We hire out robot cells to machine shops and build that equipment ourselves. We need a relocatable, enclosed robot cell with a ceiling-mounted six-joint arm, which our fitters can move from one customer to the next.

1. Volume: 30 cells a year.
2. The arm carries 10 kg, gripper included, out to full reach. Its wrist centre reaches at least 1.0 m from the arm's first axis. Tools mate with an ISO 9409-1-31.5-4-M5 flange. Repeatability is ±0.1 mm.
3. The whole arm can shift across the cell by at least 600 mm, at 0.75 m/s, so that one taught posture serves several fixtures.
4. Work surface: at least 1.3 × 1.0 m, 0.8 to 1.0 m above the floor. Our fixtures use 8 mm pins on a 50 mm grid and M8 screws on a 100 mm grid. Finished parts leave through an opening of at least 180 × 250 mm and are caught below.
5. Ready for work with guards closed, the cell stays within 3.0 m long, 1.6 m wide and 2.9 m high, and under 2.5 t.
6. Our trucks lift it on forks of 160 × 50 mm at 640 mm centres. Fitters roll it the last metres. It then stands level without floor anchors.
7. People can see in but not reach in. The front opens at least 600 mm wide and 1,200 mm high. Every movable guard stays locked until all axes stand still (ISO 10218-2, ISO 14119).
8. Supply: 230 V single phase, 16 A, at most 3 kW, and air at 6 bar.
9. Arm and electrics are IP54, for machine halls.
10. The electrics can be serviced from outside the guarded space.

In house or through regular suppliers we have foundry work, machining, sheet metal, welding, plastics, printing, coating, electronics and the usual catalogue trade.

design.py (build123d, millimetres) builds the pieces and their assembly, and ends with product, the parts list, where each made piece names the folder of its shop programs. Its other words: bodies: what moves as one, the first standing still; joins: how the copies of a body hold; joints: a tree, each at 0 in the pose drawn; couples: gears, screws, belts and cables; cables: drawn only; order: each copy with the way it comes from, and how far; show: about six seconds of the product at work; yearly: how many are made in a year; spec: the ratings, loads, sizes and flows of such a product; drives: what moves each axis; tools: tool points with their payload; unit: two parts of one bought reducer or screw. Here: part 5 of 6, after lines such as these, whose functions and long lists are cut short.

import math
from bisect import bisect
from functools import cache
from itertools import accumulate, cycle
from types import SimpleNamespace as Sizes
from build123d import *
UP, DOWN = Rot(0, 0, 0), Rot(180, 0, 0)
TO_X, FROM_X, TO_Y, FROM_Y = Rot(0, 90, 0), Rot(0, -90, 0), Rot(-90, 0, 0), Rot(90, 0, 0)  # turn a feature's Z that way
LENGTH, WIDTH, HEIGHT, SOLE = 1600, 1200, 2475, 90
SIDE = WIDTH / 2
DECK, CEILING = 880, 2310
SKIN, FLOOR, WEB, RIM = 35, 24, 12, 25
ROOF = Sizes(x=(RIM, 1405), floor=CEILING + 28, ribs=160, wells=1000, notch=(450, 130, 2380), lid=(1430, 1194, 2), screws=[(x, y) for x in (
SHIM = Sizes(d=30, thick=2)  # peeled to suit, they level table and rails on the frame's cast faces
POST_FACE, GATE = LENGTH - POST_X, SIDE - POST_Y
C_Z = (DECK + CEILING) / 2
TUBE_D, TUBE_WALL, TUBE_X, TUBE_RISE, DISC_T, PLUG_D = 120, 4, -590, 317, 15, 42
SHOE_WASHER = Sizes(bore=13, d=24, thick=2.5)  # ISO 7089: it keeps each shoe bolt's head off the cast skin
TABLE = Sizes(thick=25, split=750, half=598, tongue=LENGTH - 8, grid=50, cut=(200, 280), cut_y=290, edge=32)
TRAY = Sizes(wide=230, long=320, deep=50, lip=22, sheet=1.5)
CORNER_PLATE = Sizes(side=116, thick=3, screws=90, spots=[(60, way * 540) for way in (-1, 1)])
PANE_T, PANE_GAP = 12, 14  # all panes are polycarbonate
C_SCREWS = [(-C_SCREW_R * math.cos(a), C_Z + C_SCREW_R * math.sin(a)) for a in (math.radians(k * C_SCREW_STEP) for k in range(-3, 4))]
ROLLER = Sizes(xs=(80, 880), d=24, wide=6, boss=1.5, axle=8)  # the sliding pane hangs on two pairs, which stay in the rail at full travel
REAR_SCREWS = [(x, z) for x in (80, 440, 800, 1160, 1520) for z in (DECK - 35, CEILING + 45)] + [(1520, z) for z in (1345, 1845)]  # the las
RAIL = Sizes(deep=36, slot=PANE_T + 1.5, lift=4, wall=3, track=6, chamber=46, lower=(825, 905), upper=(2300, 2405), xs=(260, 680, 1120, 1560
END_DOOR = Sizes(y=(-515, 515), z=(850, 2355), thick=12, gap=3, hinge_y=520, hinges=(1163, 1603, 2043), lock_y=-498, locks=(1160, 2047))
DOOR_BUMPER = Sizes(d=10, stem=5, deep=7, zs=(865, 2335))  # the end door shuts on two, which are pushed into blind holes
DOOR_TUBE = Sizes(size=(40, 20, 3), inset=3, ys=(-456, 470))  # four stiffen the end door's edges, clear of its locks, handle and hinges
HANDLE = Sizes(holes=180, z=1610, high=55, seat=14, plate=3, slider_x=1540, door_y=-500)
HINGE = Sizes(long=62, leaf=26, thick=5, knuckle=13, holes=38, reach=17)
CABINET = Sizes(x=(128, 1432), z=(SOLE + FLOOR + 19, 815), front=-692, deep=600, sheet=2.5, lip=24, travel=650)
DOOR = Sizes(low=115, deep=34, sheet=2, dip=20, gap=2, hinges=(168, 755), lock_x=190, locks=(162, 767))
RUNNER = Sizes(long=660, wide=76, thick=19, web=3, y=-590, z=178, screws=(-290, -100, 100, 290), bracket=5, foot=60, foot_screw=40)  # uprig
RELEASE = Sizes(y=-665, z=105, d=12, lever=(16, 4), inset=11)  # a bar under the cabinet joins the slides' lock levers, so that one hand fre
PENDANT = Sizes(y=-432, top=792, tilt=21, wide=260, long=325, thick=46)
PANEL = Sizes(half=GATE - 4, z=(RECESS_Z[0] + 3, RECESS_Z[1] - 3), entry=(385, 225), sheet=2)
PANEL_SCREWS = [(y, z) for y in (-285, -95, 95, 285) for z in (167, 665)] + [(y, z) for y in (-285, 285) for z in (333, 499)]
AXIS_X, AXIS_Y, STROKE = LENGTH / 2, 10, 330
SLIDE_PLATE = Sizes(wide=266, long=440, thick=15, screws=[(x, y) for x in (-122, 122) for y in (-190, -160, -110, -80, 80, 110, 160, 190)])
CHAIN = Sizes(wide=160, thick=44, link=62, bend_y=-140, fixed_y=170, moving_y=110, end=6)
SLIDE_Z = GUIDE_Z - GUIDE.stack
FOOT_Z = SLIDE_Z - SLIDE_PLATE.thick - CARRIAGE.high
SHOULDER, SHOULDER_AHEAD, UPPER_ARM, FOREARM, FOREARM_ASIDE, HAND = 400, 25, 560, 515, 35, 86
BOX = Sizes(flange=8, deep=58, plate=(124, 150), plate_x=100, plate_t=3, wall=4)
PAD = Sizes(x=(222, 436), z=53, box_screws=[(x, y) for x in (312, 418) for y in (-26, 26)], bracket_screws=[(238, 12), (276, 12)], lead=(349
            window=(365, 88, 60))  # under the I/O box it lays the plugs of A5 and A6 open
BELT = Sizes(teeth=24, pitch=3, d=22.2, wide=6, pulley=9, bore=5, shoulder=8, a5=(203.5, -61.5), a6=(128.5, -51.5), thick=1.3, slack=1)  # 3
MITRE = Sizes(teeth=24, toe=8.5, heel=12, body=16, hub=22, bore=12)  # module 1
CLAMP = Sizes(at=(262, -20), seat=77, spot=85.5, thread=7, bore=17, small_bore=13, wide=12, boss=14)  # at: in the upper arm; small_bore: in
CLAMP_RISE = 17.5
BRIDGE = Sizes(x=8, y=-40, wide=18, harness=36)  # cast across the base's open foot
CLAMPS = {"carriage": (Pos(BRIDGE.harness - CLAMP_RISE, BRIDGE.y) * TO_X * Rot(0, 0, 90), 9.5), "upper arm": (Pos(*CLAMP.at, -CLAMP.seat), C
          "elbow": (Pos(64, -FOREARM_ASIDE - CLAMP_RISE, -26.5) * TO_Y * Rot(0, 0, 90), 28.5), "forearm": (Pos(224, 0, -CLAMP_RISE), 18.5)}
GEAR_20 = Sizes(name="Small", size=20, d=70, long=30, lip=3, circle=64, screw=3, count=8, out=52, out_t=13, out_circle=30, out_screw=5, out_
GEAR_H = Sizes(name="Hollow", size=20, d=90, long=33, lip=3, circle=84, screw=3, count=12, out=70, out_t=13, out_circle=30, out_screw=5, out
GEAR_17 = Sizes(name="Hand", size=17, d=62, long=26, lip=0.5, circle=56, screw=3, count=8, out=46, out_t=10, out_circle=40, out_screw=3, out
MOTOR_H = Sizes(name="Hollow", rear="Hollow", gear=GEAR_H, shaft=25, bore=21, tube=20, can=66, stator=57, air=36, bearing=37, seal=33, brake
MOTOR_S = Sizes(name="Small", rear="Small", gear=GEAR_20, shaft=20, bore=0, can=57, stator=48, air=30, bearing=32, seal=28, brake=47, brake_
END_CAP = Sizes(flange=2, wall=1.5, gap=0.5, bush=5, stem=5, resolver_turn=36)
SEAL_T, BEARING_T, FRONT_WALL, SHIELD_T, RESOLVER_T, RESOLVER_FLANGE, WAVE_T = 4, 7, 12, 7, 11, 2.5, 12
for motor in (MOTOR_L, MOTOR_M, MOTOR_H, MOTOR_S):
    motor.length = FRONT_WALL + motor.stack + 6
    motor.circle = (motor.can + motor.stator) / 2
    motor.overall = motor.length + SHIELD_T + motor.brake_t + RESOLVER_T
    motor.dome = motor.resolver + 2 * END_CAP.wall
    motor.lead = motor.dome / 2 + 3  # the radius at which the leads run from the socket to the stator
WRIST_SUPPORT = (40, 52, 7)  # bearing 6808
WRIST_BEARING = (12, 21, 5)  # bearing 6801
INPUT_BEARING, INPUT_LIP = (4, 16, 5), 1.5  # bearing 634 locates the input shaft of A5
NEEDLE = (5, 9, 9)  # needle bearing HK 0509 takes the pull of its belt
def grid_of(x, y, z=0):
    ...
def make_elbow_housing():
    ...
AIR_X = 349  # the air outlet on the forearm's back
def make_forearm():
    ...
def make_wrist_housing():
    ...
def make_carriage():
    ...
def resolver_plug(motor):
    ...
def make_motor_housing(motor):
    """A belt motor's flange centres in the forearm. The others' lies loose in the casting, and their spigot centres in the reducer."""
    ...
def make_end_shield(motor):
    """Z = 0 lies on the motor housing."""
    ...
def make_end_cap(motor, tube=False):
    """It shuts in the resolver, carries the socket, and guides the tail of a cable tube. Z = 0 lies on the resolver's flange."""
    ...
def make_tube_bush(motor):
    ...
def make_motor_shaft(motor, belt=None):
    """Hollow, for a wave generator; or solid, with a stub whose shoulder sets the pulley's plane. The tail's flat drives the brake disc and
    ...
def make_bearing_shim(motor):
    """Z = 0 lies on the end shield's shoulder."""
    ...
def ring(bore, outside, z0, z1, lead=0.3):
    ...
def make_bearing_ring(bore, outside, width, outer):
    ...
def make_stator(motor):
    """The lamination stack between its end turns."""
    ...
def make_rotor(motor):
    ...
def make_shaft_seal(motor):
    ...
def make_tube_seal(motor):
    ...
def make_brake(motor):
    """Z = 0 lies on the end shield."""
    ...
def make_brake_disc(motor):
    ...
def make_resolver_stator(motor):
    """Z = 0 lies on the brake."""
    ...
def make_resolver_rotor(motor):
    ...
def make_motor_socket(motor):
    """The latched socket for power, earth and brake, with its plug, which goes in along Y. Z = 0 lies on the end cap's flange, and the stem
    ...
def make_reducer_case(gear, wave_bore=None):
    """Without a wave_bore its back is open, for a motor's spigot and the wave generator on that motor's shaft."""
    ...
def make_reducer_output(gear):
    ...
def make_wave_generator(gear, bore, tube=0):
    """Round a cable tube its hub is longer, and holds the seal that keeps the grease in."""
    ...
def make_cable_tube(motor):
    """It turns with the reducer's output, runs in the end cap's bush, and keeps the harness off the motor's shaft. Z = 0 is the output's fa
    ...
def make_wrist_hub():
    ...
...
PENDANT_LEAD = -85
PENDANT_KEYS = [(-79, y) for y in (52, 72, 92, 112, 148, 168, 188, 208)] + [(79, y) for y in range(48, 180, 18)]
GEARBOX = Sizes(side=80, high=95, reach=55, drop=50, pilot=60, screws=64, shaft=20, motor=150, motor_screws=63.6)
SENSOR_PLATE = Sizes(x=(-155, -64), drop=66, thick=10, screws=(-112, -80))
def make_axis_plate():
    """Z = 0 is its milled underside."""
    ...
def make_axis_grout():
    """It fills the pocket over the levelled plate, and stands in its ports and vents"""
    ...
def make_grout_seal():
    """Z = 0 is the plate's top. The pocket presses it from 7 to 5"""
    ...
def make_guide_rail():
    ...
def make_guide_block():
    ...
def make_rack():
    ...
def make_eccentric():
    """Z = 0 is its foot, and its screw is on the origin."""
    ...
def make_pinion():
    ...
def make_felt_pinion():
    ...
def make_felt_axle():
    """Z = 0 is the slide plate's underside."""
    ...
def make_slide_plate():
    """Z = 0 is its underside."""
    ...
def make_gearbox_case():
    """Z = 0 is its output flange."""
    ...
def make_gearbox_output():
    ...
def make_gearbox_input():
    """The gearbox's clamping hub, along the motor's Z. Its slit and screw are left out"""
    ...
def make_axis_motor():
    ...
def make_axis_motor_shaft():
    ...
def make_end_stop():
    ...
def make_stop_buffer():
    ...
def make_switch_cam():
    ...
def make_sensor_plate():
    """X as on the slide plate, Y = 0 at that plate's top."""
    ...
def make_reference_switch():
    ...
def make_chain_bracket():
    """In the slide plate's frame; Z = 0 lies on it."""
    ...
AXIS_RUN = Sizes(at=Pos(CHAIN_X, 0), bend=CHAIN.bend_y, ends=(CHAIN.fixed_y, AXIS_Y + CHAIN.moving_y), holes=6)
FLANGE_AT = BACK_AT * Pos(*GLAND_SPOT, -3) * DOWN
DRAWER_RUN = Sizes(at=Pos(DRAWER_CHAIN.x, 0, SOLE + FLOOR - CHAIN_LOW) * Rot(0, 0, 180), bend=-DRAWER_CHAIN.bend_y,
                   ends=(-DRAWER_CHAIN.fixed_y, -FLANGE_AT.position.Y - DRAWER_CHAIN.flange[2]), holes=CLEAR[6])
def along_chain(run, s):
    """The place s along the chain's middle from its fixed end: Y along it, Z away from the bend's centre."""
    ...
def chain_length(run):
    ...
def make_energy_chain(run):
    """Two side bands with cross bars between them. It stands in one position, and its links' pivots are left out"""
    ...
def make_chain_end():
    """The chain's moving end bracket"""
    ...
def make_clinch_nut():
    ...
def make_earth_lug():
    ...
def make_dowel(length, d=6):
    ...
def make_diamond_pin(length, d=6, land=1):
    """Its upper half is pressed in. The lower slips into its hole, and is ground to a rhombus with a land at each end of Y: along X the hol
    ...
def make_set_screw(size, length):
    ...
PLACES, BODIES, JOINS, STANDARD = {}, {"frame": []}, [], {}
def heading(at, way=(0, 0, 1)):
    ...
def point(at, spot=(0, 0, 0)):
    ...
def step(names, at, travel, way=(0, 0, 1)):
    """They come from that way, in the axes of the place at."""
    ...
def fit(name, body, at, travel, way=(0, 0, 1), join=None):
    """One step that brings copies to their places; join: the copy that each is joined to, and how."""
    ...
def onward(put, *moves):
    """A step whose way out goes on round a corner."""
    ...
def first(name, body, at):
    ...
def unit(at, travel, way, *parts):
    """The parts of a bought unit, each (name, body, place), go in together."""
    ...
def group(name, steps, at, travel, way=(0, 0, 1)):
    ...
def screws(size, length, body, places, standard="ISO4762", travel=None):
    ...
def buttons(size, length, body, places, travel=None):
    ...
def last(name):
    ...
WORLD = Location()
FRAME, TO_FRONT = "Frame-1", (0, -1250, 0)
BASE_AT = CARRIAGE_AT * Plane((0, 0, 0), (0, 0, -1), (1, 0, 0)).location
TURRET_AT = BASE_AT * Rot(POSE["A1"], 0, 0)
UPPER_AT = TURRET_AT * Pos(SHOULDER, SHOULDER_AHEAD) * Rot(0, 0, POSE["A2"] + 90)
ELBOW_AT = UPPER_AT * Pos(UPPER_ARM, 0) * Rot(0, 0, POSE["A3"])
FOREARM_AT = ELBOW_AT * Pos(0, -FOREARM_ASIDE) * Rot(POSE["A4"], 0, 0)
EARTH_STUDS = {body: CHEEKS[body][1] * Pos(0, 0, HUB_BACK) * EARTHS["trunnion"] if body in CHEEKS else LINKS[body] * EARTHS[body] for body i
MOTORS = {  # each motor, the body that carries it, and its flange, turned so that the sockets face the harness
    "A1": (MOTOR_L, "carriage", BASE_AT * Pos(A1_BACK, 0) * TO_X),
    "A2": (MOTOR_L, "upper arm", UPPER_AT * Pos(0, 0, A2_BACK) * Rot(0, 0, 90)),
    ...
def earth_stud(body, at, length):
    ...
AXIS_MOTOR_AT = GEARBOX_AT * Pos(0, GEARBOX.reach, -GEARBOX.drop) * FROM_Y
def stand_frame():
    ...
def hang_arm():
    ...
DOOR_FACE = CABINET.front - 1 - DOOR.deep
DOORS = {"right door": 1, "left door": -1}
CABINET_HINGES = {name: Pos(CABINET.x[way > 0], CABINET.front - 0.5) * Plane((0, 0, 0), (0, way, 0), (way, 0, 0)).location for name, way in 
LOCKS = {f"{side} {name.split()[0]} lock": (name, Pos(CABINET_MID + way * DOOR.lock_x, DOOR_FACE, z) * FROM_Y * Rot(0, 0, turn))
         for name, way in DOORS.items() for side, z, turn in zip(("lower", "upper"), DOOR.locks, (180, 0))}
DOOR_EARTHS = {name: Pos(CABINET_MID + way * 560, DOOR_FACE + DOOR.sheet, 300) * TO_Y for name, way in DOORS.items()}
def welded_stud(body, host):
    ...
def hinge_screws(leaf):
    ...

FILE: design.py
def fit_cabinet():
    """The slides go into the base first. The cabinet is built on the bench, closed by its wired mounting plate, pushed in between them, and screwed on through its open doors."""
    body, to_rear, runners = "cabinet", (0, 700, 0), []
    levers, release = [Pos(CABINET_MID - RELEASE_LONG / 2 - RELEASE.lever[1], 0), Pos(CABINET_MID + RELEASE_LONG / 2, 0)], Pos(CABINET_MID, RELEASE.y, RELEASE.z) * TO_X
    for k, (bracket, at) in enumerate(zip(RUNNER_BRACKETS, RUNNER_PLACES)):
        slide = [first("Runner bracket", "frame", bracket), unit(at, 5, (0, 0, 1), ("Runner channel", "frame", at), ("Runner middle", f"runner {k + 1}", at), ("Runner bar", body, at), ("Runner lever", body, levers[k])),
                 buttons(5, 8, "frame", [at * Pos(0, y, RUNNER.web) for y in RUNNER.screws], 30)]
        runners += [{"group": f"slide {k + 1}", "steps": slide}, onward(step([f"@slide {k + 1}"], WORLD, 20), TO_FRONT),
                    onward(buttons(8, 20, "frame", [bracket * Pos(RUNNER.foot_screw, y, RUNNER.bracket) for y in RUNNER.screws], 40), TO_FRONT)]
    hinges = {name: [Pos(0, 0, z) * CABINET_HINGES[name] * Rot(0, 0, 0 if way > 0 else 180) for z in DOOR.hinges] for name, way in DOORS.items()}
    behind = lambda leaves, t: [at * Pos(0, 0, -HINGE.thick - t) * DOWN for leaf in leaves for at in hinge_screws(leaf)]
    front, seals = Pos(0, CABINET.front) * FROM_Y, {name: Pos(CABINET_MID + way * COLLAR.x, DOOR_FACE + DOOR.sheet, COLLAR.z) * TO_Y for name, way in DOORS.items()}
    JOINS.append(["Cabinet front-1", "Cabinet top-1", "weld"])
    clinch = lambda places: fit("Clinch nut", body, places, 5, join=("Cabinet body-1", "press"))
    steps = [first("Cabinet body", body, WORLD), clinch([CONTROLLER.at * at * DOWN for at in grid_of(*CONTROLLER.screws, -CABINET.sheet)] + [BODY_EARTH * Pos(0, 0, -CABINET.sheet) * DOWN]),
             onward(clinch([BACK_AT * Pos(x, z, CABINET.sheet) for x, z in BACK_SCREWS]), (0, 0, 750)),
             fit("Cabinet front", body, front, 10, join=("Cabinet body-1", "weld")), fit("Cabinet top", body, Pos(0, 0, CABINET.z[1] - CABINET.sheet), 40, join=("Cabinet body-1", "weld"))]
    for name, way in DOORS.items():
        wing = name.replace("door", "wing").capitalize()
        steps += group(wing.lower(), [first(wing, body, WORLD), fit("Clinch nut", body, behind(hinges[name], CABINET.sheet), 25, join=(f"{wing}-1", "press"))], WORLD, 30, (way, 0, 0))
        JOINS.extend([f"{wing}-1", host, "weld"] for host in ("Cabinet body-1", "Cabinet front-1"))
    steps += [fit("Door collar", body, [at * Pos(0, 0, COLLAR.gap) for at in seals.values()], 10, (0, 0, -1), ("Cabinet front-1", "weld")),
              *(onward(put, (0, 0, 40), to_rear) for put in earth_stud(body, BODY_EARTH, 8)), onward(fit("Outlet filter", body, OUTLET.at, 40, join=("Cabinet body-1", "snap")), (0, 150, 0), to_rear),
              onward(fit("Isolator switch", body, ISOLATOR_AT, 40, (0, 0, -1)), to_rear), fit("Isolator knob", body, ISOLATOR_AT, 40)]
    for name, leaves in hinges.items():
        door_at, wings = Pos(CABINET_MID, DOOR_FACE + DOOR.sheet) * FROM_Y, [at * Rot(0, 0, 180) for at in leaves]
        door = [first(name.capitalize(), name, door_at), onward(fit("Clinch nut", name, behind(wings, DOOR.sheet), 5, join=(last(name.capitalize()), "press")), (0, 40, 0))]
        door += [*welded_stud(name, last(name.capitalize())), fit("Door gasket", name, seals[name], 45, join=(last(name.capitalize()), "glue"))]
        steps += group(name, door, door_at, 40)
        for leaf, wing in zip(leaves, wings):
            steps += [unit(leaf, 5, (0, 0, 1), ("Hinge leaf", body, leaf), ("Hinge wing", name, wing)), buttons(5, 10, body, hinge_screws(leaf)), buttons(5, 10, name, hinge_screws(wing))]
    for lock, (door, at) in LOCKS.items():
        over_lip = (0, 0, math.copysign(60, COLLAR.z - at.position.Z))
        steps += [unit(at, 50, (0, 0, 1), ("Lock body", door, at), ("Lock spindle", lock, at)), onward(fit("Lock nut", door, at * Pos(0, 0, -DOOR.sheet) * DOWN, 45), over_lip, to_rear),
                  onward(fit("Lock cam", lock, at, 6, (0, 0, -1), (last("Lock spindle"), "press")), over_lip, to_rear)]  # a screw holds the cam on its square
    rail, drive, stud, gland = (BACK_AT * Pos(spot) for spot in ((0, DIN_RAIL.z), (SERVO_DRIVE.x, SERVO_DRIVE.z), EARTH_STUD, GLAND_SPOT))
    plate = [first("Cabinet back", body, BACK_AT), fit("Clinch nut", body, [BACK_AT * Pos(x, z, -3) * DOWN for x, z in BACK_NUTS], 5, join=("Cabinet back-1", "press")),
             fit("Back gasket", body, BACK_AT * Pos(CABINET_MID, CABINET.z[1] - BACK_GASKET[0] / 2), 5, join=("Cabinet back-1", "glue")),
             fit("Top-hat rail", body, rail, 5), buttons(5, 8, body, [rail * Pos(x, 0, 1) for x in DIN_RAIL.screws]),
             *(fit(name, body, rail * Pos(x, 0), 10, join=("Top-hat rail-1", "snap")) for name, (x, *_) in SWITCHGEAR.items()),
             fit("Servo drive", body, drive, 5), screws(5, 8, body, [drive * Pos(0, way * SERVO_DRIVE.screws / 2, 3) for way in (1, -1)]),
             *earth_stud(body, stud, 8),
             fit("Filter fan", body, BACK_AT * Pos(FAN_SPOT), 10, join=("Cabinet back-1", "snap")),
             unit(FLANGE_AT, 10, (0, 0, 1), ("Drawer chain", "frame", DRAWER_RUN.at), ("Chain flange", body, FLANGE_AT)),
             *(unit(gland, 10, (0, 0, 1), ("Gland half", body, gland * Rot(0, 0, turn)), ("Gland seal", body, gland * Pos(0, 0, GLAND.size[2] / 2) * side)) for turn, side in ((0, UP), (180, DOWN))),
             screws(6, 16, body, [BACK_AT * at * Pos(0, 0, GLAND.seat) for at in GLAND_SCREWS])]
    steps += [onward(fit("Controller", body, CONTROLLER.at, 35), to_rear), onward(screws(5, 8, body, [CONTROLLER.at * spot for spot in grid_of(*CONTROLLER.screws, 3)], travel=300), to_rear),
              *group("mounting plate", plate, BACK_AT, 200, (0, 0, -1)), buttons(5, 8, body, [BACK_AT * Pos(x, z, -3) * DOWN for x, z in BACK_SCREWS])]
    doors_open = {copy: [0, -900, 0] for moving in (*DOORS, *LOCKS) for copy in BODIES[moving]}
    return [*runners, *group("cabinet", steps, WORLD, 1200, (0, -1, 0)),
            *(onward(buttons(6, 12, body, [at * Pos(x, y, RUNNER.thick + CABINET.sheet) for x, y in RUNNER_THREADS], 30), (0, -700, 0)) | {"aside": doors_open} for at in RUNNER_PLACES),
            onward(buttons(6, 22, "frame", [at * Pos(0, 0, 9) for at in DRAWER_SCREWS], 130), (450, 0, 0)),
            onward(fit("Release bar", body, release, 8, (1, 0, 0)), (0, -300, 0)), *(screws(6, 16, body, [release * side * Pos(0, 0, RELEASE_LONG / 2 + RELEASE.lever[1])]) for side in (UP, DOWN))]


def fit_table():
    table = Pos(0, 0, DECK + SHIM.thick)
    top = table * Pos(0, 0, TABLE.thick)
    return [onward(fit("Catch tray", "frame", TRAY_AT, 65), TO_FRONT), onward(buttons(5, 8, "frame", [TRAY_AT * Pos(x, y, TRAY.sheet) for x, y in TRAY_SCREWS], 20), TO_FRONT),
            onward(fit("Levelling shim", "frame", [Pos(x, y, DECK) for x, y in TABLE_SCREWS], 80), (-100, 0, 0), TO_FRONT),
            onward(fit("Right table", "frame", table, 30), (-170, 0, 0), TO_FRONT), onward(fit("Left table", "frame", table, 30), TO_FRONT),
            onward(screws(8, 30, "frame", [top * Pos(x, y, -9) for x, y in TABLE_SCREWS], travel=80), (-100, 0, 0), TO_FRONT),
            onward(fit("Corner plate", "frame", [top * Pos(spot) for spot in CORNER_PLATE.spots], 10), TO_FRONT),
            onward(buttons(5, 12, "frame", [top * at * Pos(0, 0, CORNER_PLATE.thick) for at in CORNER_SCREWS], 20), TO_FRONT)]


def on_spacers(name, way, spots):
    places = [on_side(way, x, z) for x, z in spots]
    sheet = Pos(0, way * (SIDE + PANE_GAP + PANE_T / 2) + PANE_T / 2) * FROM_Y
    return [fit("Pane spacer", "frame", places, 5), fit(name, "frame", sheet, 12, (0, 0, -way)), fit("Pane rosette", "frame", [at * Pos(0, 0, SPACER_LONG) for at in places], 5),
            buttons(8, 45, "frame", [at * Pos(0, 0, SPACER_LONG + 4) for at in places])]


DOOR_AT = on_end(0, 0, LENGTH + END_DOOR.gap)
SLIDER_AT = Pos(0, -SIDE - PANE_GAP) * FROM_Y


def fit_guards():
    steps = [put for way in (-1, 1) for places in [[at for at in RIM_PLACES if at.position.Y * way > 0]]
             for put in (fit("Pane block", "frame", places, 5), onward(screws(6, 25, "frame", [at * Pos(0, 0, 9) for at in places], travel=50), (-1000, 0, 0)))]
    for turn in (UP, DOWN):
        at = Pos(0, 0, C_Z) * turn
        steps += [fit("End pane", "frame", at, 30, (-1, 0, 1))]
        for pair in ([at * spot for spot in END_PANE_HOLES[k:k + 2]] for k in range(0, len(END_PANE_HOLES), 2)):
            steps += [fit("Pane washer", "frame", pair, 10), buttons(5, 14, "frame", [spot * Pos(0, 0, 1.2) for spot in pair])]
    steps += on_spacers("C pane", -1, C_SCREWS) + on_spacers("C pane", 1, C_SCREWS) + on_spacers("Rear pane", 1, REAR_SCREWS)
    steps += [fit("Pane joiner", "frame", Pos(0, way * (SIDE + PANE_GAP + PANE_T / 2)), 1500, join=(f"C pane-{k + 1}", "glue")) for k, way in enumerate((-1, 1))]
    for name, at in (("Lower rail", Pos(LENGTH, -SIDE - SHIM.thick, RAIL.lower[0]) * Rot(0, 0, 180)), ("Upper rail", Pos(0, -SIDE - SHIM.thick, RAIL.upper[1]) * DOWN)):
        seats = [on_side(-1, x, RAIL.lower[0] + RAIL.screw if name == "Lower rail" else RAIL.upper[1] - RAIL.screw) for x in RAIL.xs]
        steps += [fit("Levelling shim", "frame", seats, 5), fit(name, "frame", at, 5, (0, 1, 0)), screws(6, 18, "frame", [spot * Pos(0, 0, SHIM.thick + 4) for spot in seats]),
                  fit("Rail plug", "frame", [spot * Pos(0, 0, SHIM.thick + RAIL.deep) for spot in seats], 5, join=(f"{name}-1", "press"))]
    steps += [onward(fit("Post cover", "frame", POST_COVER.at, 5), (160, 0, 0)), onward(buttons(5, 12, "frame", [POST_COVER.at * spot for spot in grid_of(*POST_COVER.screws, 2)]), (160, 0, 0))]
    steps += [fit("Guard switch", "frame", list(SWITCHES.values()), 60), buttons(4, 16, "frame", [at * Pos(0, y) for at in SWITCHES.values() for y in GUARD_LOCK.screws])]
    plate = SLIDER_AT * Pos(0, 0, PANE_T)
    grip, (key, *door_keys) = plate * Pos(HANDLE.slider_x, HANDLE.z, HANDLE.plate), (at * Pos(0, 0, BOLT_SEAT) for at in SWITCHES.values())
    bolts = [grip * Pos(0, way * HANDLE.holes / 2) for way in (1, -1)]
    slider = [first("Sliding pane", "slider", SLIDER_AT), fit("Handle plate", "slider", plate, 5, (1, 0, 0)), fit("Bow handle", "slider", grip, 5),
              screws(6, 40, "slider", [at * Pos(0, 0, HANDLE.seat) for at in bolts]),
              *(fit(name, "slider", [at * Pos(0, 0, -HANDLE.plate - PANE_T - z) * DOWN for at in bolts], 12) for name, z in (("Washer", 0), ("Nut M6", 1.6))),
              fit("Bolt strap", "slider", key * Pos(0, 0, -HANDLE.plate), 12, (0, 0, -1)), buttons(5, 8, "slider", [key * Pos(0, y) for y in STRAP.screws]), fit("Lock bolt", "slider", key, 45),
              fit("Stud roller", "slider", [plate * Pos(x, ROLLER_Z) for x in ROLLER.xs], 20), fit("Nut roller", "slider", [SLIDER_AT * Pos(x, ROLLER_Z) * DOWN for x in ROLLER.xs], 10),
              fit("Slider buffer", "frame", SLIDER_AT * Pos(0, 0, PANE_T / 2), 40, (0, 1, 0))]
    steps += [*group("slider", slider, WORLD, LENGTH + 10, (1, 0, 0)), fit("Stop pin", "frame", on_side(-1, sum(SLIDER_STOP.x) / 2, SLIDER_STOP.z) * Pos(0, 0, SHIM.thick + 1), 38, join=("Upper rail-1", "press"))]
    face = DOOR_AT * Pos(0, 0, END_DOOR.thick)
    door = [first("End door", "end door", DOOR_AT), *(fit(f"Insert M{size}", "end door", [DOOR_AT * at for at in places], 12, join=("End door-1", "press")) for size, places in DOOR_INSERTS),  # they are melted in
            fit("Upright door tube", "end door", [face * Pos(y, sum(END_DOOR.z) / 2) * Rot(0, 0, 90) for y in DOOR_TUBE.ys], 5, join=("End door-1", "glue")),
            fit("Level door tube", "end door", [face * Pos(sum(DOOR_TUBE.ys) / 2, sum(END_DOOR.z) / 2 + way * (DOOR_TUBE_LONG[0] - DOOR_TUBE.size[0]) / 2) for way in (-1, 1)], 5, join=("End door-1", "glue")),
            fit("Bow handle", "end door", face * Pos(HANDLE.door_y, HANDLE.z), 5), screws(6, 22, "end door", [face * Pos(HANDLE.door_y, HANDLE.z + way * HANDLE.holes / 2, HANDLE.seat) for way in (1, -1)]),
            fit("Lock bolt", "end door", door_keys, 45), fit("Thin nut M10", "end door", [at * Pos(0, 0, -END_DOOR.thick) * DOWN for at in door_keys], 35),  # with threadlocker
            fit("Door bumper", "end door", [DOOR_AT * Pos(END_DOOR.lock_y, z) for z in DOOR_BUMPER.zs], 8, (0, 0, -1), ("End door-1", "press"))]
    blocks = [on_end(END_DOOR.hinge_y + HINGE.reach, z) for z in END_DOOR.hinges]
    steps += [fit("Hinge block", "frame", blocks, 5), screws(6, 25, "frame", [at * Pos(0, y, END_DOOR.thick + END_DOOR.gap) for at in blocks for y in (48, -48)]), *group("end door", door, face, 40)]
    for z in END_DOOR.hinges:
        at = face * Pos(END_DOOR.hinge_y, z)
        steps += [unit(at, 5, (0, 0, 1), ("Hinge leaf", "frame", at), ("Hinge wing", "end door", at * Rot(0, 0, 180))),
                  buttons(5, 14, "frame", hinge_screws(at)), buttons(5, 14, "end door", hinge_screws(at * Rot(0, 0, 180)))]
    return steps


PENDANT_AT = HOLDER_AT * HOLDER_BACK * Pos(0, -HOLDER.long - HOLDER.sheet)


def fit_fittings():
    panel, hook, face = on_end(0, 0, POST_FACE), on_end(HOOK.y, 0), PENDANT_AT * Pos(0, 0, PENDANT.thick)
    entry = panel * Pos(*PANEL.entry, PANEL.sheet)
    rack = [first("Cable hook", "frame", hook), fit("Hook strap", "frame", hook * Pos(0, HOOK.straps[0]), 5, (0, 0, -1), ("Cable hook-1", "weld")),
            fit("Hook tie", "frame", hook * Pos(0, HOOK.straps[1]), 5, (0, 0, -1), ("Cable hook-1", "weld"))]
    pendant = [("Pendant case", PENDANT_AT), ("Pendant bumper", PENDANT_AT), ("Pendant screen", face * Pos(0, 144, 7)), ("Stop button", face * Pos(56, 286)), ("Mode key", face * Pos(-22, 286)),
               *(("Pendant key", face * Pos(x, y, 7)) for x, y in PENDANT_KEYS)]
    cover = [first("Recess panel", "frame", panel), fit("Clinch nut", "frame", [panel * Pos(spot) * DOWN for spot in ENTRY_SCREWS], 5, join=("Recess panel-1", "press"))]
    JOINS.append(["Pendant case-1", "Pendant holder-1", "rests"])
    swung_in = {"put": ["@recess panel"], "turn": {"at": [POST_FACE, 0, PANEL.z[0]], "axis": [0, 1, 0], "angle": 20}, "path": [[0, 0, 15], [170, 0, 0]]}  # over the shoes' bolts
    return [{"group": "recess panel", "steps": cover}, swung_in, buttons(6, 12, "frame", [panel * Pos(y, z, PANEL.sheet) for y, z in PANEL_SCREWS]),
            fit("Mains inlet", "frame", INLET_AT, 45), screws(4, 16, "frame", [INLET_AT * spot for spot in grid_of(*INLET_SCREWS, 5)]),
            fit("Dump valve", "frame", AIR_INLET_AT, 5), screws(4, 16, "frame", [AIR_INLET_AT * Pos(x, y, 5) for x, y in AIR_SCREWS]),
            unit(entry, 5, (0, 0, 1), ("Entry frame", "frame", entry), *(("Entry grommet", "frame", entry * Pos(cell)) for cell in ENTRY_CELLS)),
            screws(5, 22, "frame", [panel * Pos(y, z, PANEL.sheet + 17) for y, z in ENTRY_SCREWS]),
            *group("cable hook", rack, hook, 5), buttons(6, 16, "frame", [hook * Pos(way * HOOK.screws, HOOK.straps[0], HOOK.strap[2]) for way in (1, -1)] + [hook * Pos(HOOK.tie_screw, HOOK.straps[1], HOOK.strap[2])]),
            fit("Pendant holder", "frame", HOLDER_AT, 5), buttons(6, 16, "frame", [HOLDER_AT * Pos(x, y, HOLDER.sheet) for x, y in HOLDER_SCREWS]),
            unit(PENDANT_AT, 90, (0, 0, 1), *((name, "frame", at) for name, at in pendant)),
            fit("Roof lid", "frame", LID_AT, 5), buttons(5, 12, "frame", [Pos(x, y, HEIGHT + ROOF.lid[2]) for x, y in ROOF.screws]),
            fit("Roof bar", "frame", ROOF_BAR.at, 5), screws(8, 30, "frame", [ROOF_BAR.at * Pos(0, y, ROOF_BAR.size[2]) for y in ROOF_BAR.screws]),
            fit("Roof stay", "frame", ROOF_STAY.at, 5), buttons(6, 16, "frame", [ROOF_STAY.at * Pos(x, y, ROOF_STAY.sheet) for x, y in ROOF_STAY.screws]),
            fit("Roof tab", "frame", ROOF_TAB.at, 5), buttons(6, 22, "frame", [ROOF_TAB.at * Pos(x, y, ROOF_TAB.size[2]) for x, y in ROOF_TAB.screws])]


ORDER = stand_frame() + hang_arm() + fit_cabinet() + fit_table() + fit_guards() + fit_fittings()


# ================================================================== cables and hoses where a cover hides them
def spots(body, at, *points):
    return [(body, Vector(point(at, spot))) for spot in points]


def laid(corners_, *bends):
    """Stations (body, point, direction) along straight runs between corners, with round bends: one radius for all, or one for each."""
    ways = [(b - a).normalized() for (_, a), (_, b) in zip(corners_, corners_[1:])]
    stations = [(*corners_[0], ways[0])]
    for (body, at), before, after, bend in zip(corners_[1:], ways, ways[1:], cycle(bends)):
        half = math.radians(before.get_angle(after)) / 2
        stations += [(body, at - before * bend * math.tan(half), before), (body, at + after * bend * math.tan(half), after)]
    return stations + [(*corners_[-1], ways[-1])]


def strand(stations, side, slot):
    """One cable of a bundle: it keeps its slot (to the side, and across) through every bend."""
    out = []
    for (body, at, way), (_, _, before) in zip(stations, stations[:1] + stations):
        if before.cross(way).length > 1e-6:
            side = side.rotate(Axis((0, 0, 0), before.cross(way)), before.get_angle(way))
        out.append((body, at + side * slot[0] + way.cross(side) * slot[1], way))
    return out


def cable(d, finish, *runs):
    stations = [station for run in runs for station in run]
    apart = [b for a, b in zip([None] + stations, stations) if a is None or (a[1] - b[1]).length > 1]
    return {"d": d, "finish": finish, "through": [[body, [round(v, 2) for v in at], [round(v, 4) for v in way]] for body, at, way in apart]}


def lead(d, finish, *corners_):
    return cable(d, finish, laid([corner for run in corners_ for corner in run], 3.3 * d))


def bundled(d, finish, head, *legs):
    """A cable that comes by the corners in head. A leg is a bundle, the straight runs before and behind it, and the corners that follow."""
    runs, corners_ = [], head
    for k, (trunk, (before, behind), tail) in enumerate(legs):
        (start, a, a_way), (end, b, b_way) = trunk[0], trunk[-1]
        runs += [laid([*corners_, (start, a - a_way * before), (start, a)], 3.3 * d)[bool(k):-1], trunk[1:-1]]
        corners_ = [(end, b), (end, b + b_way * behind), *tail]
    return cable(d, finish, *runs, laid(corners_, 3.3 * d)[1:])


def branch(d, finish, head, trunk, tail, reach=(14, 14)):
    """A cable that joins a bundle from the corners in head and leaves it by those in tail."""
    return bundled(d, finish, head, (trunk, reach, tail))


POWER, SIGNAL, CONTROL, AIR, SHEATH, EARTH, SAFETY = "#e2690f rubber", "#2f9e3c rubber", "#8b8f94 rubber", "#b9c9e2 plastic", "#2b2c2f rubber", "#9bbb28 rubber", "#d9b313 rubber"
# The arm's harness runs through the hollow shafts of A1 and A4 and the trunnions of A2 and A3. Each of its cables is a bunch of loose, greased, fine-stranded cores without a jacket.
# Cores and air hose are torsion-rated robot grade: 360 degrees a metre each way, ten million cycles.
# It is clamped in base, turret, upper arm, elbow and forearm, and between the clamps each axis twists a length of its own.
# Past the tube of A1 it lies in a loose loop on the turret's floor; before the tube of A4 it makes one round the motor of A3. Nothing ties the loops, and the clamps stand beyond them.
# A slack PTFE braid, which reaches into the tube's mouth, keeps each loop off the casting's skin and edges; it isn't drawn
CLAMP_Z, ELBOW_RUN = CLAMP_RISE - CLAMP.seat, CLAMPS["elbow"][0].position.X
A1_LOOP = Sizes(x=271, corners=[(32, 92), (-72, 92), (-72, -68)], bend=40)  # corners: Y and Z in the turret
A4_LOOP = Sizes(corners=[(ELBOW_RUN, -FOREARM_ASIDE, 5), (58, 54, -15), (-59, 54, -30), (-59, -64, -45), (40, -64, 2), (80, -FOREARM_ASIDE, 0)], bends=(21, 57, 57, 57, 50, 42))
HARNESS_BENDS = (32, *[A1_LOOP.bend] * 4, 23, 23, 24, 20.5, 22, 21, 22, 21, 21, 22.5, 21, 21, 20, 21.5, 21, *A4_LOOP.bends)
HARNESS = laid(spots("carriage", BASE_AT, (BRIDGE.harness, BRIDGE.y - 7, 0), (BRIDGE.harness, 0, 0))
               + spots("turret", TURRET_AT, (A1_LOOP.x, 0, 0), *((A1_LOOP.x, *corner) for corner in A1_LOOP.corners), (270, -8, -106.5), (302, -8, -108), (340, 25, -109), (384, 25, -109))
               + spots("upper arm", UPPER_AT, (*point(UPPER_AT.inverse() * TURRET_AT, (384, 25, 0))[:2], -66.5), (72, -10, -65), (150, -22, -5), (CLAMP.at[0] - 34, CLAMP.at[1], CLAMP_Z),
                       (CLAMP.at[0] + 30, CLAMP.at[1], CLAMP_Z), (340, -16, -10), (410, -10, -93.5), (480, 0, -97), (544, 0, -97))
               + spots("elbow", ELBOW_AT, (*point(ELBOW_AT.inverse() * UPPER_AT, (544, 0, 0))[:2], -54.8), (ELBOW_RUN, -FOREARM_ASIDE, -53.5), *A4_LOOP.corners)
               + spots("forearm", FOREARM_AT, (231, 0, 0)), *HARNESS_BENDS)
HARNESS_SIDE = Vector(heading(BASE_AT * Rot(0, 269, 0), (1, 0, 0)))
FORKS = {"A2": 20, "A3": 38}  # the stations at which it comes out of a trunnion
# The places in the bundle: each motor's cable and its resolver's. Where those of A3 have left, the rest closes up
SLOTS = {"A2": ((4.8, 2.6), (2.3, 6.5)), "A3": ((-1.6, -5.2), (-2.7, 6.3)), "A4": ((-0.5, 3), (0.8, -0.7)), "A5": ((3.8, -2), (-2.9, -0.5)), "A6": ((3.7, -5.3), (-6.1, -0.1)), "I/O": ((-5.9, -3.4),), "air": ((-4.8, 3.3),)}
WRIST_SLOTS = {"A4": ((1, 3.6), (1.7, -0.4)), "A5": ((4, -2.8), (-1.6, -0.7)), "A6": ((1.3, -4.7), (-4.8, -0.4)), "I/O": ((-3.5, -3.4),), "air": ((-3.3, 3),)}
# Motor cables have three phases, earth and a brake pair in thin-wall ETFE, 600 V: 4 x 0.5 + 2 x 0.25 mm2 for A1 to A3, 6 x 0.25 mm2 for A4.
# A5 and A6 have only their phases, 3 x 0.25 mm2; jumpers of the same kind bring them earth and brake pair from the plug of A4
LARGE_CABLE, SMALL_CABLE, THREE_CORE, SIGNAL_CABLE = 6, 4.5, 3.2, 3.2
JUMPER_ASIDE = 3.5  # from the middle of a plug
EARTH_WIRE, EARTH_SLOTS = 2.6, ((6.8, -2.3), (5.1, -0.1), (4.5, 2.5))  # 2.5 mm2; its place up to the elbow, in the elbow's clamp, and from there on


def cap_z(motor):
    return RESOLVER_T - RESOLVER_FLANGE - motor.overall


def power_socket(axis, out, aside=0):
    """A corner in front of a motor's socket, and the socket."""
    motor, body, at = MOTORS[axis]
    wide, long, high = motor.socket
    return spots(body, at, *(((motor.dome + wide + 1) / 2, -long / 2 - y, cap_z(motor) - END_CAP.flange - high / 2 - aside) for y in (out, 0)))


def resolver_socket(axis, out):
    motor, body, at = MOTORS[axis]
    return spots(body, at * resolver_plug(motor), *((0, 0, cap_z(motor) - 6 - z) for z in (out, 0)))


def stator_lead(axis):
    """Six cores in a glass-silicone sleeve, from the socket, past the brake's coil, to the winding."""
    motor, body, at = MOTORS[axis]
    return lead(3.4, POWER, spots(body, at, (motor.lead, 0, cap_z(motor)), (motor.lead, 0, -FRONT_WALL - 2 - motor.stack)))


def from_connector(k):
    """From the motor connector's insert, round the board and into the base."""
    x, z, far = MOTOR_PORT[0] + (22 if k < 3 else 4), MOTOR_PORT[1] + 8 * (k % 3 - 1), 68 if k < 3 else 76
    return spots("carriage", BASE_AT, (x, PLATE_Y + 11, z), (x, PLATE_Y + 32 - 6 * (k > 2), z), (far, PLATE_Y + 32 - 6 * (k > 2), z), (far, -110, z))


BOARD_SOCKETS = [(BOARD.x - BOARD.sockets, BOARD.pitch * (k - 2.5)) for k in range(6)]


def from_board(k):
    x, z = BOARD_SOCKETS[k]
    return spots("carriage", BASE_AT, (x, BOARD.y + 8, z), (x, BOARD.y + 24, z))


def from_port(k):
    x, z = PORTS[k]
    return spots("carriage", BASE_AT, (x, PLATE_Y + 10, z), (x, -125, z))


def lug(body, stud, out=25):
    """A corner in front of an earth lug, and the lug."""
    return spots(body, stud, (0, LUG_REACH + out, LUG_T + 3), (0, LUG_REACH, LUG_T + 3))


def in_harness(wide, narrow):
    """A cable's stations from base to forearm, by its places before and behind the fork of A3."""
    fork = FORKS["A3"] + 1
    return strand(HARNESS, HARNESS_SIDE, wide)[:fork] + strand(HARNESS, HARNESS_SIDE, narrow)[fork:]


def arm_earth():
    """From the motor connector's earth contact to the base, and on from link to link. Both wires of the elbow's earth screw pass its clamp."""
    wide, narrow, (a2, a3) = in_harness(*EARTH_SLOTS[:2]), strand(HARNESS, HARNESS_SIDE, EARTH_SLOTS[2]), FORKS.values()
    base, turret, upper, elbow, forearm = (lug(body, stud, out) for (body, stud), out in zip(EARTH_STUDS.items(), (10, 16, 16, 11, 11)))
    wire = lambda head, trunk, tail, reach: branch(EARTH_WIRE, EARTH, head, trunk, tail, reach)
    contact = spots("carriage", BASE_AT, *((MOTOR_PORT[0] - 20, PLATE_Y + y, MOTOR_PORT[1]) for y in (11, 21)), (66, PLATE_Y + 21, MOTOR_PORT[1]), (62, -110, -45), (56, -68, -45))
    return [lead(EARTH_WIRE, EARTH, contact, base),
            wire(base[::-1] + spots("carriage", BASE_AT, (24, -72, -25)), wide[:a2 - 8], spots("turret", TURRET_AT, (300, -6, -110)) + turret, (22, 12)),
            wire(turret[::-1], wide[a2 - 2:a3 - 4], spots("upper arm", UPPER_AT, (505, -33, -98)) + upper, (21, 10)),
            wire(upper[::-1], wide[a3 - 2:a3 + 4], spots("elbow", ELBOW_AT, (56, -34, 4), (74, -14, 22)) + elbow, (21, 4)),
            wire(elbow[::-1] + spots("elbow", ELBOW_AT, (80, -12, -20), (58, -12, -42)), narrow[a3 + 2:], spots("forearm", FOREARM_AT, (262, -2, -20)) + forearm, (10, 12))]

def arm_cables():
    over, upper, elbow = (lambda *points, body=body, at=at: spots(body, at, *points) for body, at in (("forearm", FOREARM_AT), ("upper arm", UPPER_AT), ("elbow", ELBOW_AT)))
    to_fork = lambda axis, place: strand(HARNESS[:FORKS[axis] + 1] + [HARNESS[FORKS[axis]]], HARNESS_SIDE, place)
    along = lambda name, k=0: to_fork(name, SLOTS[name][k]) if name in FORKS else in_harness(SLOTS[name][k], WRIST_SLOTS[name][k])
    power = lambda k, axis, d, tail, reach: branch(d, POWER, from_connector(k), along(axis), tail, (22, reach))
    signal = lambda k, axis, tail, reach: branch(SIGNAL_CABLE, SIGNAL, from_board(k), along(axis, 1), tail, (22, reach))
    # The cables of A2 and A3 go on past their motors and loop back, so that they have slack too
    return [*map(stator_lead, MOTORS), *arm_earth(),
            lead(LARGE_CABLE, POWER, from_connector(0), power_socket("A1", 55)), lead(SIGNAL_CABLE, SIGNAL, from_board(0), spots("carriage", BASE_AT, (52, -75, -30)), resolver_socket("A1", 17)),
            power(1, "A2", LARGE_CABLE, power_socket("A2", 88), 88), signal(1, "A2", upper((80, 26, -65)) + resolver_socket("A2", 12.5), 70),
            power(2, "A3", LARGE_CABLE, power_socket("A3", 43), 28), signal(2, "A3", elbow((44, 26, -54)) + resolver_socket("A3", 12.5), 22),
            power(3, "A4", SMALL_CABLE, over((248, 25, 32)) + power_socket("A4", 26), 17), signal(3, "A4", resolver_socket("A4", 37), 12),
            power(4, "A5", THREE_CORE, power_socket("A5", 32), 20), signal(4, "A5", over((275, 15, 38)) + resolver_socket("A5", 11.5), 22),
            power(5, "A6", THREE_CORE, over((270, 22, 39), (335, 22, 39)) + power_socket("A6", 22), 18), signal(5, "A6", over((270, 8, 41), (370, 8, 41)) + resolver_socket("A6", 14.5), 18),
            branch(SIGNAL_CABLE, CONTROL, from_port(5), along("I/O"), over((262, -6, 38), (*PAD.lead, 38), (*PAD.lead, PAD.z + 13)), (22, 16)),
            branch(4, SHEATH, from_port(6), along("air"), over((264, -16, 35), (AIR_X, -22, 35), (AIR_X, -22, 0), (AIR_X, -140, 0), (296, -158, 26), (296, -131, 26)), (22, 18)),
            lead(THREE_CORE, POWER, power_socket("A4", 14, JUMPER_ASIDE)[::-1], over((250, 30, 20)), power_socket("A5", 30, -JUMPER_ASIDE)),
            lead(THREE_CORE, POWER, power_socket("A5", 18, JUMPER_ASIDE)[::-1], over((288, 38, 15), (335, 38, 15)), power_socket("A6", 18, -JUMPER_ASIDE)),
            lead(4, AIR, over((311, -125, -14), (311, -142, -14), (280, -142, 55), (270, -90, 74), (270, -72, 74))),
            lead(4, AIR, over((245, -72, 74), (245, -104, 74), (245, -104, 42))),
            lead(SIGNAL_CABLE, CONTROL, over(*((IO_BOX.lead[0], y, PAD.z + IO_BOX.lead[1]) for y in (-IO_BOX.module[1] / 2, -82))), spots("forearm", FOREARM_AT * VALVE_SOCKET, (0, 0, 24), (0, 0, 6))),
            lead(4, CONTROL, spots("carriage", BASE_AT, (PORTS[0][0], PLATE_Y + 10, PORTS[0][1]), (PORTS[0][0], PLATE_Y + 25, PORTS[0][1]), (158, PLATE_Y + 28, 0), (162, -128, 0),
                                   (BOARD.x + BOARD.sockets, -128, 0), (BOARD.x + BOARD.sockets, BOARD.y + 8, 0)))]


def in_chain(run, across, body):
    """A cable's stations in a chain, from the moving end on that body to the fixed end."""
    straight = run.ends[0] - run.bend
    places = [run.at * along_chain(run, s) for s in (chain_length(run), *(straight + math.pi * CHAIN_R * k / 2 for k in (2, 1, 0)), 0)]
    return strand([("frame" if k else body, Vector(point(at)), Vector(heading(at, (0, -1, 0)))) for k, at in enumerate(places)], Vector(1, 0, 0), (across, 0))


def to_lane(name, y):
    """Along the base's floor from y to the mouth of the cabinet's chain."""
    u, x, z = LANES[name], DRAWER_CHAIN.x - 180, SOLE + FLOOR + CHAIN.thick / 2
    return spots("frame", WORLD, (x - u, y, z), (x - u, -u, z))


def into_cabinet(name, tail):
    """The leg through the cabinet's chain and split frame."""
    trunk = [(body, at, -way) for body, at, way in in_chain(DRAWER_RUN, LANES[name], "cabinet")[::-1]]
    return trunk, (DRAWER_CHAIN.fixed_y + LANES[name], 140), tail


def from_carriage(name, finish, across, head, tail=None):
    """Through the axis's chain, the roof and the rear post into the base. The air hose has no tail: it ends at the inlet."""
    d, y, post = FIELD.get(name, 8), CONDUIT.y + across, LENGTH - 75 + 0.7 * across
    head = head + spots("carriage", WORLD, (560, AXIS_RUN.ends[1] + 95 - 0.6 * across, CHAIN_TOP - 39))
    down = spots("frame", WORLD, (CONDUIT.x, y, CHAIN_LOW + CHAIN.thick / 2), (CONDUIT.x, y, 2400), (AXIS_X - 280, ROOF.notch[0] + across, 2400), (AXIS_X + 280, ROOF.notch[0] + across, 2400), (post, 535, 2400), (post, 535, 440 + across))
    down += spots("frame", WORLD, (DRAWER_CHAIN.x - 180 - LANES[name], 535, 440 + across)) + to_lane(name, 380) if tail else spots("frame", WORLD, (1380, 535, 440 + across)) + spots("frame", AIR_INLET_AT, (0, 0, -140), (0, 0, 0))
    return bundled(d, finish, head, (in_chain(AXIS_RUN, across, "carriage"), (95 - 0.6 * across, y - CHAIN.fixed_y), down), *([into_cabinet(name, tail)] if tail else []))


PLUGS = dict(zip(("pendant", "resolvers", "motors", "mains", "safety", "fieldbus"), CONTROLLER.plugs))


def plug(name, out=70):
    """One of the controller's plugs."""
    return spots("cabinet", CONTROLLER.at, *((CONTROLLER.size[0] / 2 + 20 + x, PLUGS[name], 190) for x in (out, 0)))


def terminal(name, x, up=1, out=45):
    """A terminal on top of or under a piece of switchgear."""
    start, _, high, _ = SWITCHGEAR[name]
    return spots("cabinet", BACK_AT, *((start + x, DIN_RAIL.z + up * (high / 2 + y), 22) for y in (out, 0)))


def drive_terminal(z, up=-1, out=45):
    return spots("cabinet", BACK_AT, *((SERVO_DRIVE.x, SERVO_DRIVE.z + up * (SERVO_DRIVE.size[1] / 2 + y), z) for y in (out, 0)))


def pendant_lead():
    """Five turns hang on the hook."""
    turns = [("frame", Vector(LENGTH + 58 - k * 1.9, HOOK.y - (140 + k * 2) * math.sin(a), HOOK.low + 21 - (132 + k * 0.7) * (1 - math.cos(a))), Vector(0, -math.cos(a), -math.sin(a)))
             for k in range(22) for a in [k * math.pi / 2]]
    cell = on_end(*PANEL.entry, POST_FACE) * Pos(ENTRY_CELLS[1])
    head = spots("frame", PENDANT_AT, (PENDANT_LEAD, -40, 20), (PENDANT_LEAD, -75, 20)) + spots("frame", WORLD, (LENGTH + 150, -400, 310), (LENGTH + 110, -270, 290))
    tail = (spots("frame", WORLD, (LENGTH + 16, -400, 130), (LENGTH + 16, -150, 95), (LENGTH + 20, 120, 120), (LENGTH + 10, 290, 215)) + spots("frame", cell, (0, 0, 80), (0, 0, -150))
            + spots("frame", WORLD, (DRAWER_CHAIN.x - 180 - LANES["pendant"], 340, 240)) + to_lane("pendant", 240))
    return bundled(FIELD["pendant"], SHEATH, head, (turns[:1] + turns + turns[-1:], (100, 40), tail), into_cabinet("pendant", plug("pendant")))


def cell_cables():
    on_plate = lambda spot, out: spots("carriage", BASE_AT, *((spot[0], PLATE_Y - BOX.plate_t - y, spot[1]) for y in (26, out)))
    past = lambda k: spots("carriage", WORLD, (640 - 6 * k, -244, 2125 + 5 * k), (560, -150, 2165 + 12 * k))
    hood = spots("carriage", BASE_AT, *((MOTOR_PORT[0] - CONNECTOR.hood[0] / 2 - x, PLATE_Y - BOX.plate_t - CONNECTOR.outlet, MOTOR_PORT[1]) for x in (15, 65)))
    window = lambda z: spots("carriage", AXIS_MOTOR_AT, (-GEARBOX.side / 2 - 12, 0, z), (-85, 0, z)) + spots("carriage", WORLD, *((x, AXIS_Y - (z + 115) * 0.6, FOOT_Z + 48) for x in (735, 560)))
    sensor = spots("carriage", Pos(AXIS_X, AXIS_Y - SLIDE_PLATE.long / 2 - SENSOR_PLATE.thick - 8, SLIDE_Z), (-149, 0, -34), (-240, 0, -34))
    guard = lambda k, name: (spots("frame", SWITCHES[name], *((0, 0, -GUARD_LOCK.face[2] - GUARD_LOCK.sunk[2] - z) for z in (0, 18 + 7 * k)))
                             + spots("frame", WORLD, *((LENGTH - 68 - 7 * k, y, z) for y, z in ((-535, SWITCHES[name].position.Z), (-535, 800), (150, 800))), (DRAWER_CHAIN.x - 180 - LANES[name], 150, 800)) + to_lane(name, 150))
    inlet = lambda x, name: spots("frame", INLET_AT, (x, 0, -40), (x, 0, x - 160)) + to_lane(name, 440 + x)
    field = lambda name, finish, head, tail: bundled(FIELD[name], finish, head, into_cabinet(name, tail))
    joining = lambda d, finish, a, b: lead(d, finish, a[::-1], b)
    isolator = lambda *points: spots("cabinet", ISOLATOR_AT, *points)
    return [
        from_carriage("motors", SHEATH, 0, hood + past(0), plug("motors")), from_carriage("resolvers", SIGNAL, -30, on_plate(PORTS[0], 80) + past(2), plug("resolvers")),
        from_carriage("I/O", CONTROL, -42, on_plate(PORTS[5], 50) + past(4), terminal("Fieldbus coupler", 25, -1)), from_carriage("air", AIR, 30, on_plate(PORTS[6], 56) + past(3)),
        from_carriage("A7 motor", POWER, -17, window(-100), drive_terminal(140)), from_carriage("A7 resolver", SIGNAL, 17, window(-130), drive_terminal(110)),
        from_carriage("reference", SHEATH, 42, sensor, terminal("Fieldbus coupler", 50, -1)), pendant_lead(),
        *(field(name, SAFETY, guard(k, name), terminal("Safety relay", 6 + 10 * k, -1)) for k, name in enumerate(SWITCHES)),
        # Mains
        field("mains", SHEATH, inlet(0, "mains"), spots("cabinet", WORLD, (1000, -560, 470), (280, -600, 470)) + isolator((0, 0, -133), (0, 0, -57.5))),
        lead(8, SHEATH, isolator((24, 0, -32), (120, 0, -32)), spots("cabinet", WORLD, (700, -300, 770)), terminal("Circuit breaker", 14, 1, 60)),
        joining(8, SHEATH, terminal("Circuit breaker", 14, -1), plug("mains")), joining(6, SHEATH, terminal("Circuit breaker", 58, -1), terminal("Power supply", 20, -1, 25)),
        joining(8, SHEATH, terminal("Circuit breaker", 34, -1, 80), terminal("Contactor", 10, -1, 82)), joining(8, SHEATH, terminal("Contactor", 37, -1, 110), drive_terminal(60)),
        # 24 V
        joining(5, CONTROL, terminal("Power supply", 20, 1, 25), terminal("Safety relay", 10, 1, 38)), joining(5, CONTROL, terminal("Power supply", 44, 1, 60), terminal("Terminal strip", 60, 1, 90)),
        joining(5, CONTROL, terminal("Terminal strip", 25), terminal("Fieldbus coupler", 50, 1, 26)), joining(5, CONTROL, terminal("Terminal strip", 80, 1, 110), drive_terminal(40, 1, 40)),
        joining(4, CONTROL, terminal("Terminal strip", 100, 1, 125), spots("cabinet", BACK_AT, (FAN_SPOT[0] + 62, FAN_SPOT[1] + 176, 22), (FAN_SPOT[0] + 62, FAN_SPOT[1] + 72.5, 22))),
        # Stop circuit
        joining(8, SAFETY, terminal("Safety relay", 37, -1, 70), plug("safety")), joining(5, SAFETY, terminal("Safety relay", 22, 1, 70), drive_terminal(80, 1, 25)),
        joining(5, SAFETY, terminal("Safety relay", 36), terminal("Contactor", 30, 1, 55)),
        # Fieldbus
        lead(6, SIGNAL, plug("fieldbus", 40)[::-1], spots("cabinet", CONTROLLER.at, (CONTROLLER.size[0] / 2 + 60, PLUGS["fieldbus"], 320)), drive_terminal(165, out=60)),
        joining(6, SIGNAL, drive_terminal(85, out=70), terminal("Fieldbus coupler", 80, -1)),
        # Earth
        field("earth", EARTH, inlet(13, "earth"), terminal("Terminal strip", 85, -1)),
        lead(5, EARTH, spots("frame", INLET_AT, (-13, 0, -40), (-13, 0, -80)), lug("frame", Pos(*FRAME_EARTH, SOLE + FLOOR))),
        joining(5, EARTH, terminal("Terminal strip", 110, -1), lug("cabinet", BACK_AT * Pos(EARTH_STUD))),
        joining(5, EARTH, terminal("Terminal strip", 65, -1, 70), lug("cabinet", BODY_EARTH)),
        *(lead(5, EARTH, lug(name, DOOR_EARTHS[name] * Pos(0, 0, LUG_T))[::-1], spots("cabinet", WORLD, (x, -630, 215), (x - way * 40, -540, 180), (x - way * 40, -220, 470)), terminal("Terminal strip", 30 + 15 * way, -1, 120))
          for name, way in DOORS.items() for x in [DOOR_EARTHS[name].position.X])]


CABLES = arm_cables() + cell_cables()


def placed(name, piece):
    return [at * piece for at in PLACES[name]]


if __name__ == "__main__":
    assembly = Compound(children=[
        PLACES["Recess panel"][0] * make_recess_panel(),  # Recess panel-1
        *placed("Clinch nut", make_clinch_nut()),  # Clinch nut
        PLACES["Frame"][0] * make_frame(),  # Frame-1
        *placed("Wedge shoe", make_wedge_shoe()),  # Wedge shoe
        *placed("Shoe pad", make_shoe_pad()),  # Shoe pad
        *placed("Washer M12", ring(SHOE_WASHER.bore, SHOE_WASHER.d, 0, SHOE_WASHER.thick, lead=0)),  # Washer M12
        *placed("Castor plate", make_castor_plate()),  # Castor plate
        *placed("Castor fork", make_castor_fork()),  # Castor fork
        *placed("Castor wheel", make_castor_wheel()),  # Castor wheel
        *placed("Fork pocket", make_fork_pocket()),  # Fork pocket
        *placed("Lock washer", ring(5.3, 10, 0, LUG_T, lead=0)),  # Lock washer
        *placed("Earth lug", make_earth_lug()),  # Earth lug
        *placed("Cross tube", make_cross_tube()),  # Cross tube
        *placed("Tube disc", make_tube_disc()),  # Tube disc
        *placed("Frame plug", make_plug(PLUG_D)),  # Frame plug
        PLACES["Slide plate"][0] * make_slide_plate(),  # Slide plate-1
        PLACES["Gearbox case"][0] * make_gearbox_case(),  # Gearbox case-1
        PLACES["Gearbox output"][0] * make_gearbox_output(),  # Gearbox output-1
        PLACES["Gearbox input"][0] * make_gearbox_input(),  # Gearbox input-1
        PLACES["Axis motor"][0] * make_axis_motor(),  # Axis motor-1
        PLACES["Axis motor shaft"][0] * make_axis_motor_shaft(),  # Axis motor shaft-1
        PLACES["Pinion"][0] * make_pinion(),  # Pinion-1
        PLACES["Chain bracket"][0] * make_chain_bracket(),  # Chain bracket-1
        PLACES["Axis plate"][0] * make_axis_plate(),  # Axis plate-1
        *placed("Jack screw", make_set_screw(8, 30)),  # Jack screw
        PLACES["Axis grout"][0] * make_axis_grout(),  # Axis grout-1
        PLACES["Rack"][0] * make_rack(),  # Rack-1
        *placed("Eccentric", make_eccentric()),  # Eccentric
        PLACES["Felt pinion"][0] * make_felt_pinion(),  # Felt pinion-1
        PLACES["Felt axle"][0] * make_felt_axle(),  # Felt axle-1
        PLACES["Grout seal"][0] * make_grout_seal(),  # Grout seal-1
        PLACES["Switch cam"][0] * make_switch_cam(),  # Switch cam-1
        *placed("Guide rail", make_guide_rail()),  # Guide rail
        *placed("Guide block", make_guide_block()),  # Guide block
        *placed("End stop", make_end_stop()),  # End stop
        *placed("Stop buffer", make_stop_buffer()),  # Stop buffer
        PLACES["Carriage"][0] * make_carriage(),  # Carriage-1
        PLACES["Sensor plate"][0] * make_sensor_plate(),  # Sensor plate-1
        PLACES["Reference switch"][0] * make_reference_switch(),  # Reference switch-1
        PLACES["Energy chain"][0] * make_energy_chain(AXIS_RUN),  # Energy chain-1
        PLACES["Chain end"][0] * make_chain_end(),  # Chain end-1
        PLACES["Dowel"][0] * make_dowel(16),  # Dowel-1
        PLACES["Diamond pin"][0] * make_diamond_pin(16),  # Diamond pin-1
        PLACES["Elbow housing"][0] * make_elbow_housing(),  # Elbow housing-1
        PLACES["Forearm"][0] * make_forearm(),  # Forearm-1
        PLACES["Hollow motor housing"][0] * make_motor_housing(MOTOR_H),  # Hollow motor housing-1
        *placed("Hollow motor bearing outer ring", make_bearing_ring(MOTOR_H.shaft, MOTOR_H.bearing, BEARING_T, outer=True)),  # Hollow motor bearing outer ring
        *placed("Hollow motor bearing inner ring", make_bearing_ring(MOTOR_H.shaft, MOTOR_H.bearing, BEARING_T, outer=False)),  # Hollow motor bearing inner ring
        PLACES["Hollow motor shaft"][0] * make_motor_shaft(MOTOR_H),  # Hollow motor shaft-1
        PLACES["Hollow stator"][0] * make_stator(MOTOR_H),  # Hollow stator-1
        PLACES["Hollow rotor"][0] * make_rotor(MOTOR_H),  # Hollow rotor-1
        PLACES["Hollow shaft seal"][0] * make_shaft_seal(MOTOR_H),  # Hollow shaft seal-1
        PLACES["Hollow bearing shim"][0] * make_bearing_shim(MOTOR_H),  # Hollow bearing shim-1
        PLACES["Hollow end shield"][0] * make_end_shield(MOTOR_H),  # Hollow end shield-1
        PLACES["Hollow brake"][0] * make_brake(MOTOR_H),  # Hollow brake-1
        PLACES["Hollow brake disc"][0] * make_brake_disc(MOTOR_H),  # Hollow brake disc-1
        PLACES["Hollow resolver"][0] * make_resolver_stator(MOTOR_H),  # Hollow resolver-1
        PLACES["Hollow resolver rotor"][0] * make_resolver_rotor(MOTOR_H),  # Hollow resolver rotor-1
        PLACES["Hollow end cap"][0] * make_end_cap(MOTOR_H, tube=True),  # Hollow end cap-1
        PLACES["Hollow tube bush"][0] * make_tube_bush(MOTOR_H),  # Hollow tube bush-1
        PLACES["Hollow tube seal"][0] * make_tube_seal(MOTOR_H),  # Hollow tube seal-1
        PLACES["Hollow wave generator"][0] * make_wave_generator(GEAR_H, MOTOR_H.shaft - 1, MOTOR_H.tube),  # Hollow wave generator-1
        PLACES["Hollow reducer case"][0] * make_reducer_case(GEAR_H),  # Hollow reducer case-1
        PLACES["Hollow reducer output"][0] * make_reducer_output(GEAR_H),  # Hollow reducer output-1
        PLACES["Hollow cable tube"][0] * make_cable_tube(MOTOR_H),  # Hollow cable tube-1
        *placed("Small motor housing", make_motor_housing(MOTOR_S)),  # Small motor housing
        *placed("Small motor bearing outer ring", make_bearing_ring(MOTOR_S.shaft, MOTOR_S.bearing, BEARING_T, outer=True)),  # Small motor bearing outer ring
        *placed("Small motor bearing inner ring", make_bearing_ring(MOTOR_S.shaft, MOTOR_S.bearing, BEARING_T, outer=False)),  # Small motor bearing inner ring
        *placed("Small stator", make_stator(MOTOR_S)),  # Small stator
        *placed("Small rotor", make_rotor(MOTOR_S)),  # Small rotor
        *placed("Small shaft seal", make_shaft_seal(MOTOR_S)),  # Small shaft seal
        *placed("Small end shield", make_end_shield(MOTOR_S)),  # Small end shield
        *placed("Small brake", make_brake(MOTOR_S)),  # Small brake
        *placed("Small brake disc", make_brake_disc(MOTOR_S)),  # Small brake disc
        *placed("Small resolver", make_resolver_stator(MOTOR_S)),  # Small resolver
        *placed("Small resolver rotor", make_resolver_rotor(MOTOR_S)),  # Small resolver rotor
        *placed("Small motor socket", make_motor_socket(MOTOR_S)),  # Small motor socket
        *placed("Small bearing shim", make_bearing_shim(MOTOR_S)),  # Small bearing shim
        *placed("Small end cap", make_end_cap(MOTOR_S)),  # Small end cap
        PLACES["Belt motor shaft"][0] * make_motor_shaft(MOTOR_S, BELT.a5),  # Belt motor shaft-1
        PLACES["Short motor shaft"][0] * make_motor_shaft(MOTOR_S, BELT.a6),  # Short motor shaft-1
        PLACES["Hand shaft"][0] * make_hand_shaft(),  # Hand shaft-1
        *placed("Wrist bearing outer ring", make_bearing_ring(*WRIST_BEARING, outer=True)),  # Wrist bearing outer ring
        *placed("Wrist bearing inner ring", make_bearing_ring(*WRIST_BEARING, outer=False)),  # Wrist bearing inner ring
        PLACES["Wrist housing"][0] * make_wrist_housing(),  # Wrist housing-1
        *placed("Mitre gear", make_mitre_gear()),  # Mitre gear
        PLACES["Hand reducer case"][0] * make_reducer_case(GEAR_17, MITRE.bore),  # Hand reducer case-1
        PLACES["Hand reducer output"][0] * make_reducer_output(GEAR_17),  # Hand reducer output-1
        PLACES["Hand wave generator"][0] * make_wave_generator(GEAR_17, MITRE.bore),  # Hand wave generator-1
        PLACES["Tool flange"][0] * make_tool_flange(),  # Tool flange-1
        PLACES["Wrist reducer case"][0] * make_reducer_case(GEAR_20, BELT.bore),  # Wrist reducer case-1
        PLACES["Small reducer output"][0] * make_reducer_output(GEAR_20),  # Small reducer output-1
        PLACES["Input bearing outer ring"][0] * make_bearing_ring(*INPUT_BEARING, outer=True),  # Input bearing outer ring-1
        PLACES["Input bearing inner ring"][0] * make_bearing_ring(*INPUT_BEARING, outer=False),  # Input bearing inner ring-1
        PLACES["Wrist wave generator"][0] * make_wave_generator(GEAR_20, BELT.bore),  # Wrist wave generator-1
        PLACES["Cross shaft"][0] * make_cross_shaft(),  # Cross shaft-1
        PLACES["Needle bearing"][0] * ring(NEEDLE[0], NEEDLE[1] + 0.02, 0, NEEDLE[2]),  # Needle bearing-1
        PLACES["Wrist sleeve"][0] * make_wrist_sleeve(),  # Wrist sleeve-1
        PLACES["Wrist hub"][0] * make_wrist_hub(),  # Wrist hub-1
        PLACES["Hub lid"][0] * make_hub_lid(),  # Hub lid-1
        PLACES["Fork bearing outer ring"][0] * make_bearing_ring(*WRIST_SUPPORT, outer=True),  # Fork bearing outer ring-1
        PLACES["Fork bearing inner ring"][0] * make_bearing_ring(*WRIST_SUPPORT, outer=False),  # Fork bearing inner ring-1
        PLACES["Bearing keeper"][0] * make_bearing_keeper(),  # Bearing keeper-1
        PLACES["Wrist shaft"][0] * make_wrist_shaft(),  # Wrist shaft-1
        *placed("Pulley", make_pulley(BELT.bore)),  # Pulley
        PLACES["Cross pulley"][0] * make_pulley(MITRE.bore, flanges=(-1,)),  # Cross pulley-1
        *placed("Tensioner hub", make_tensioner_hub()),  # Tensioner hub
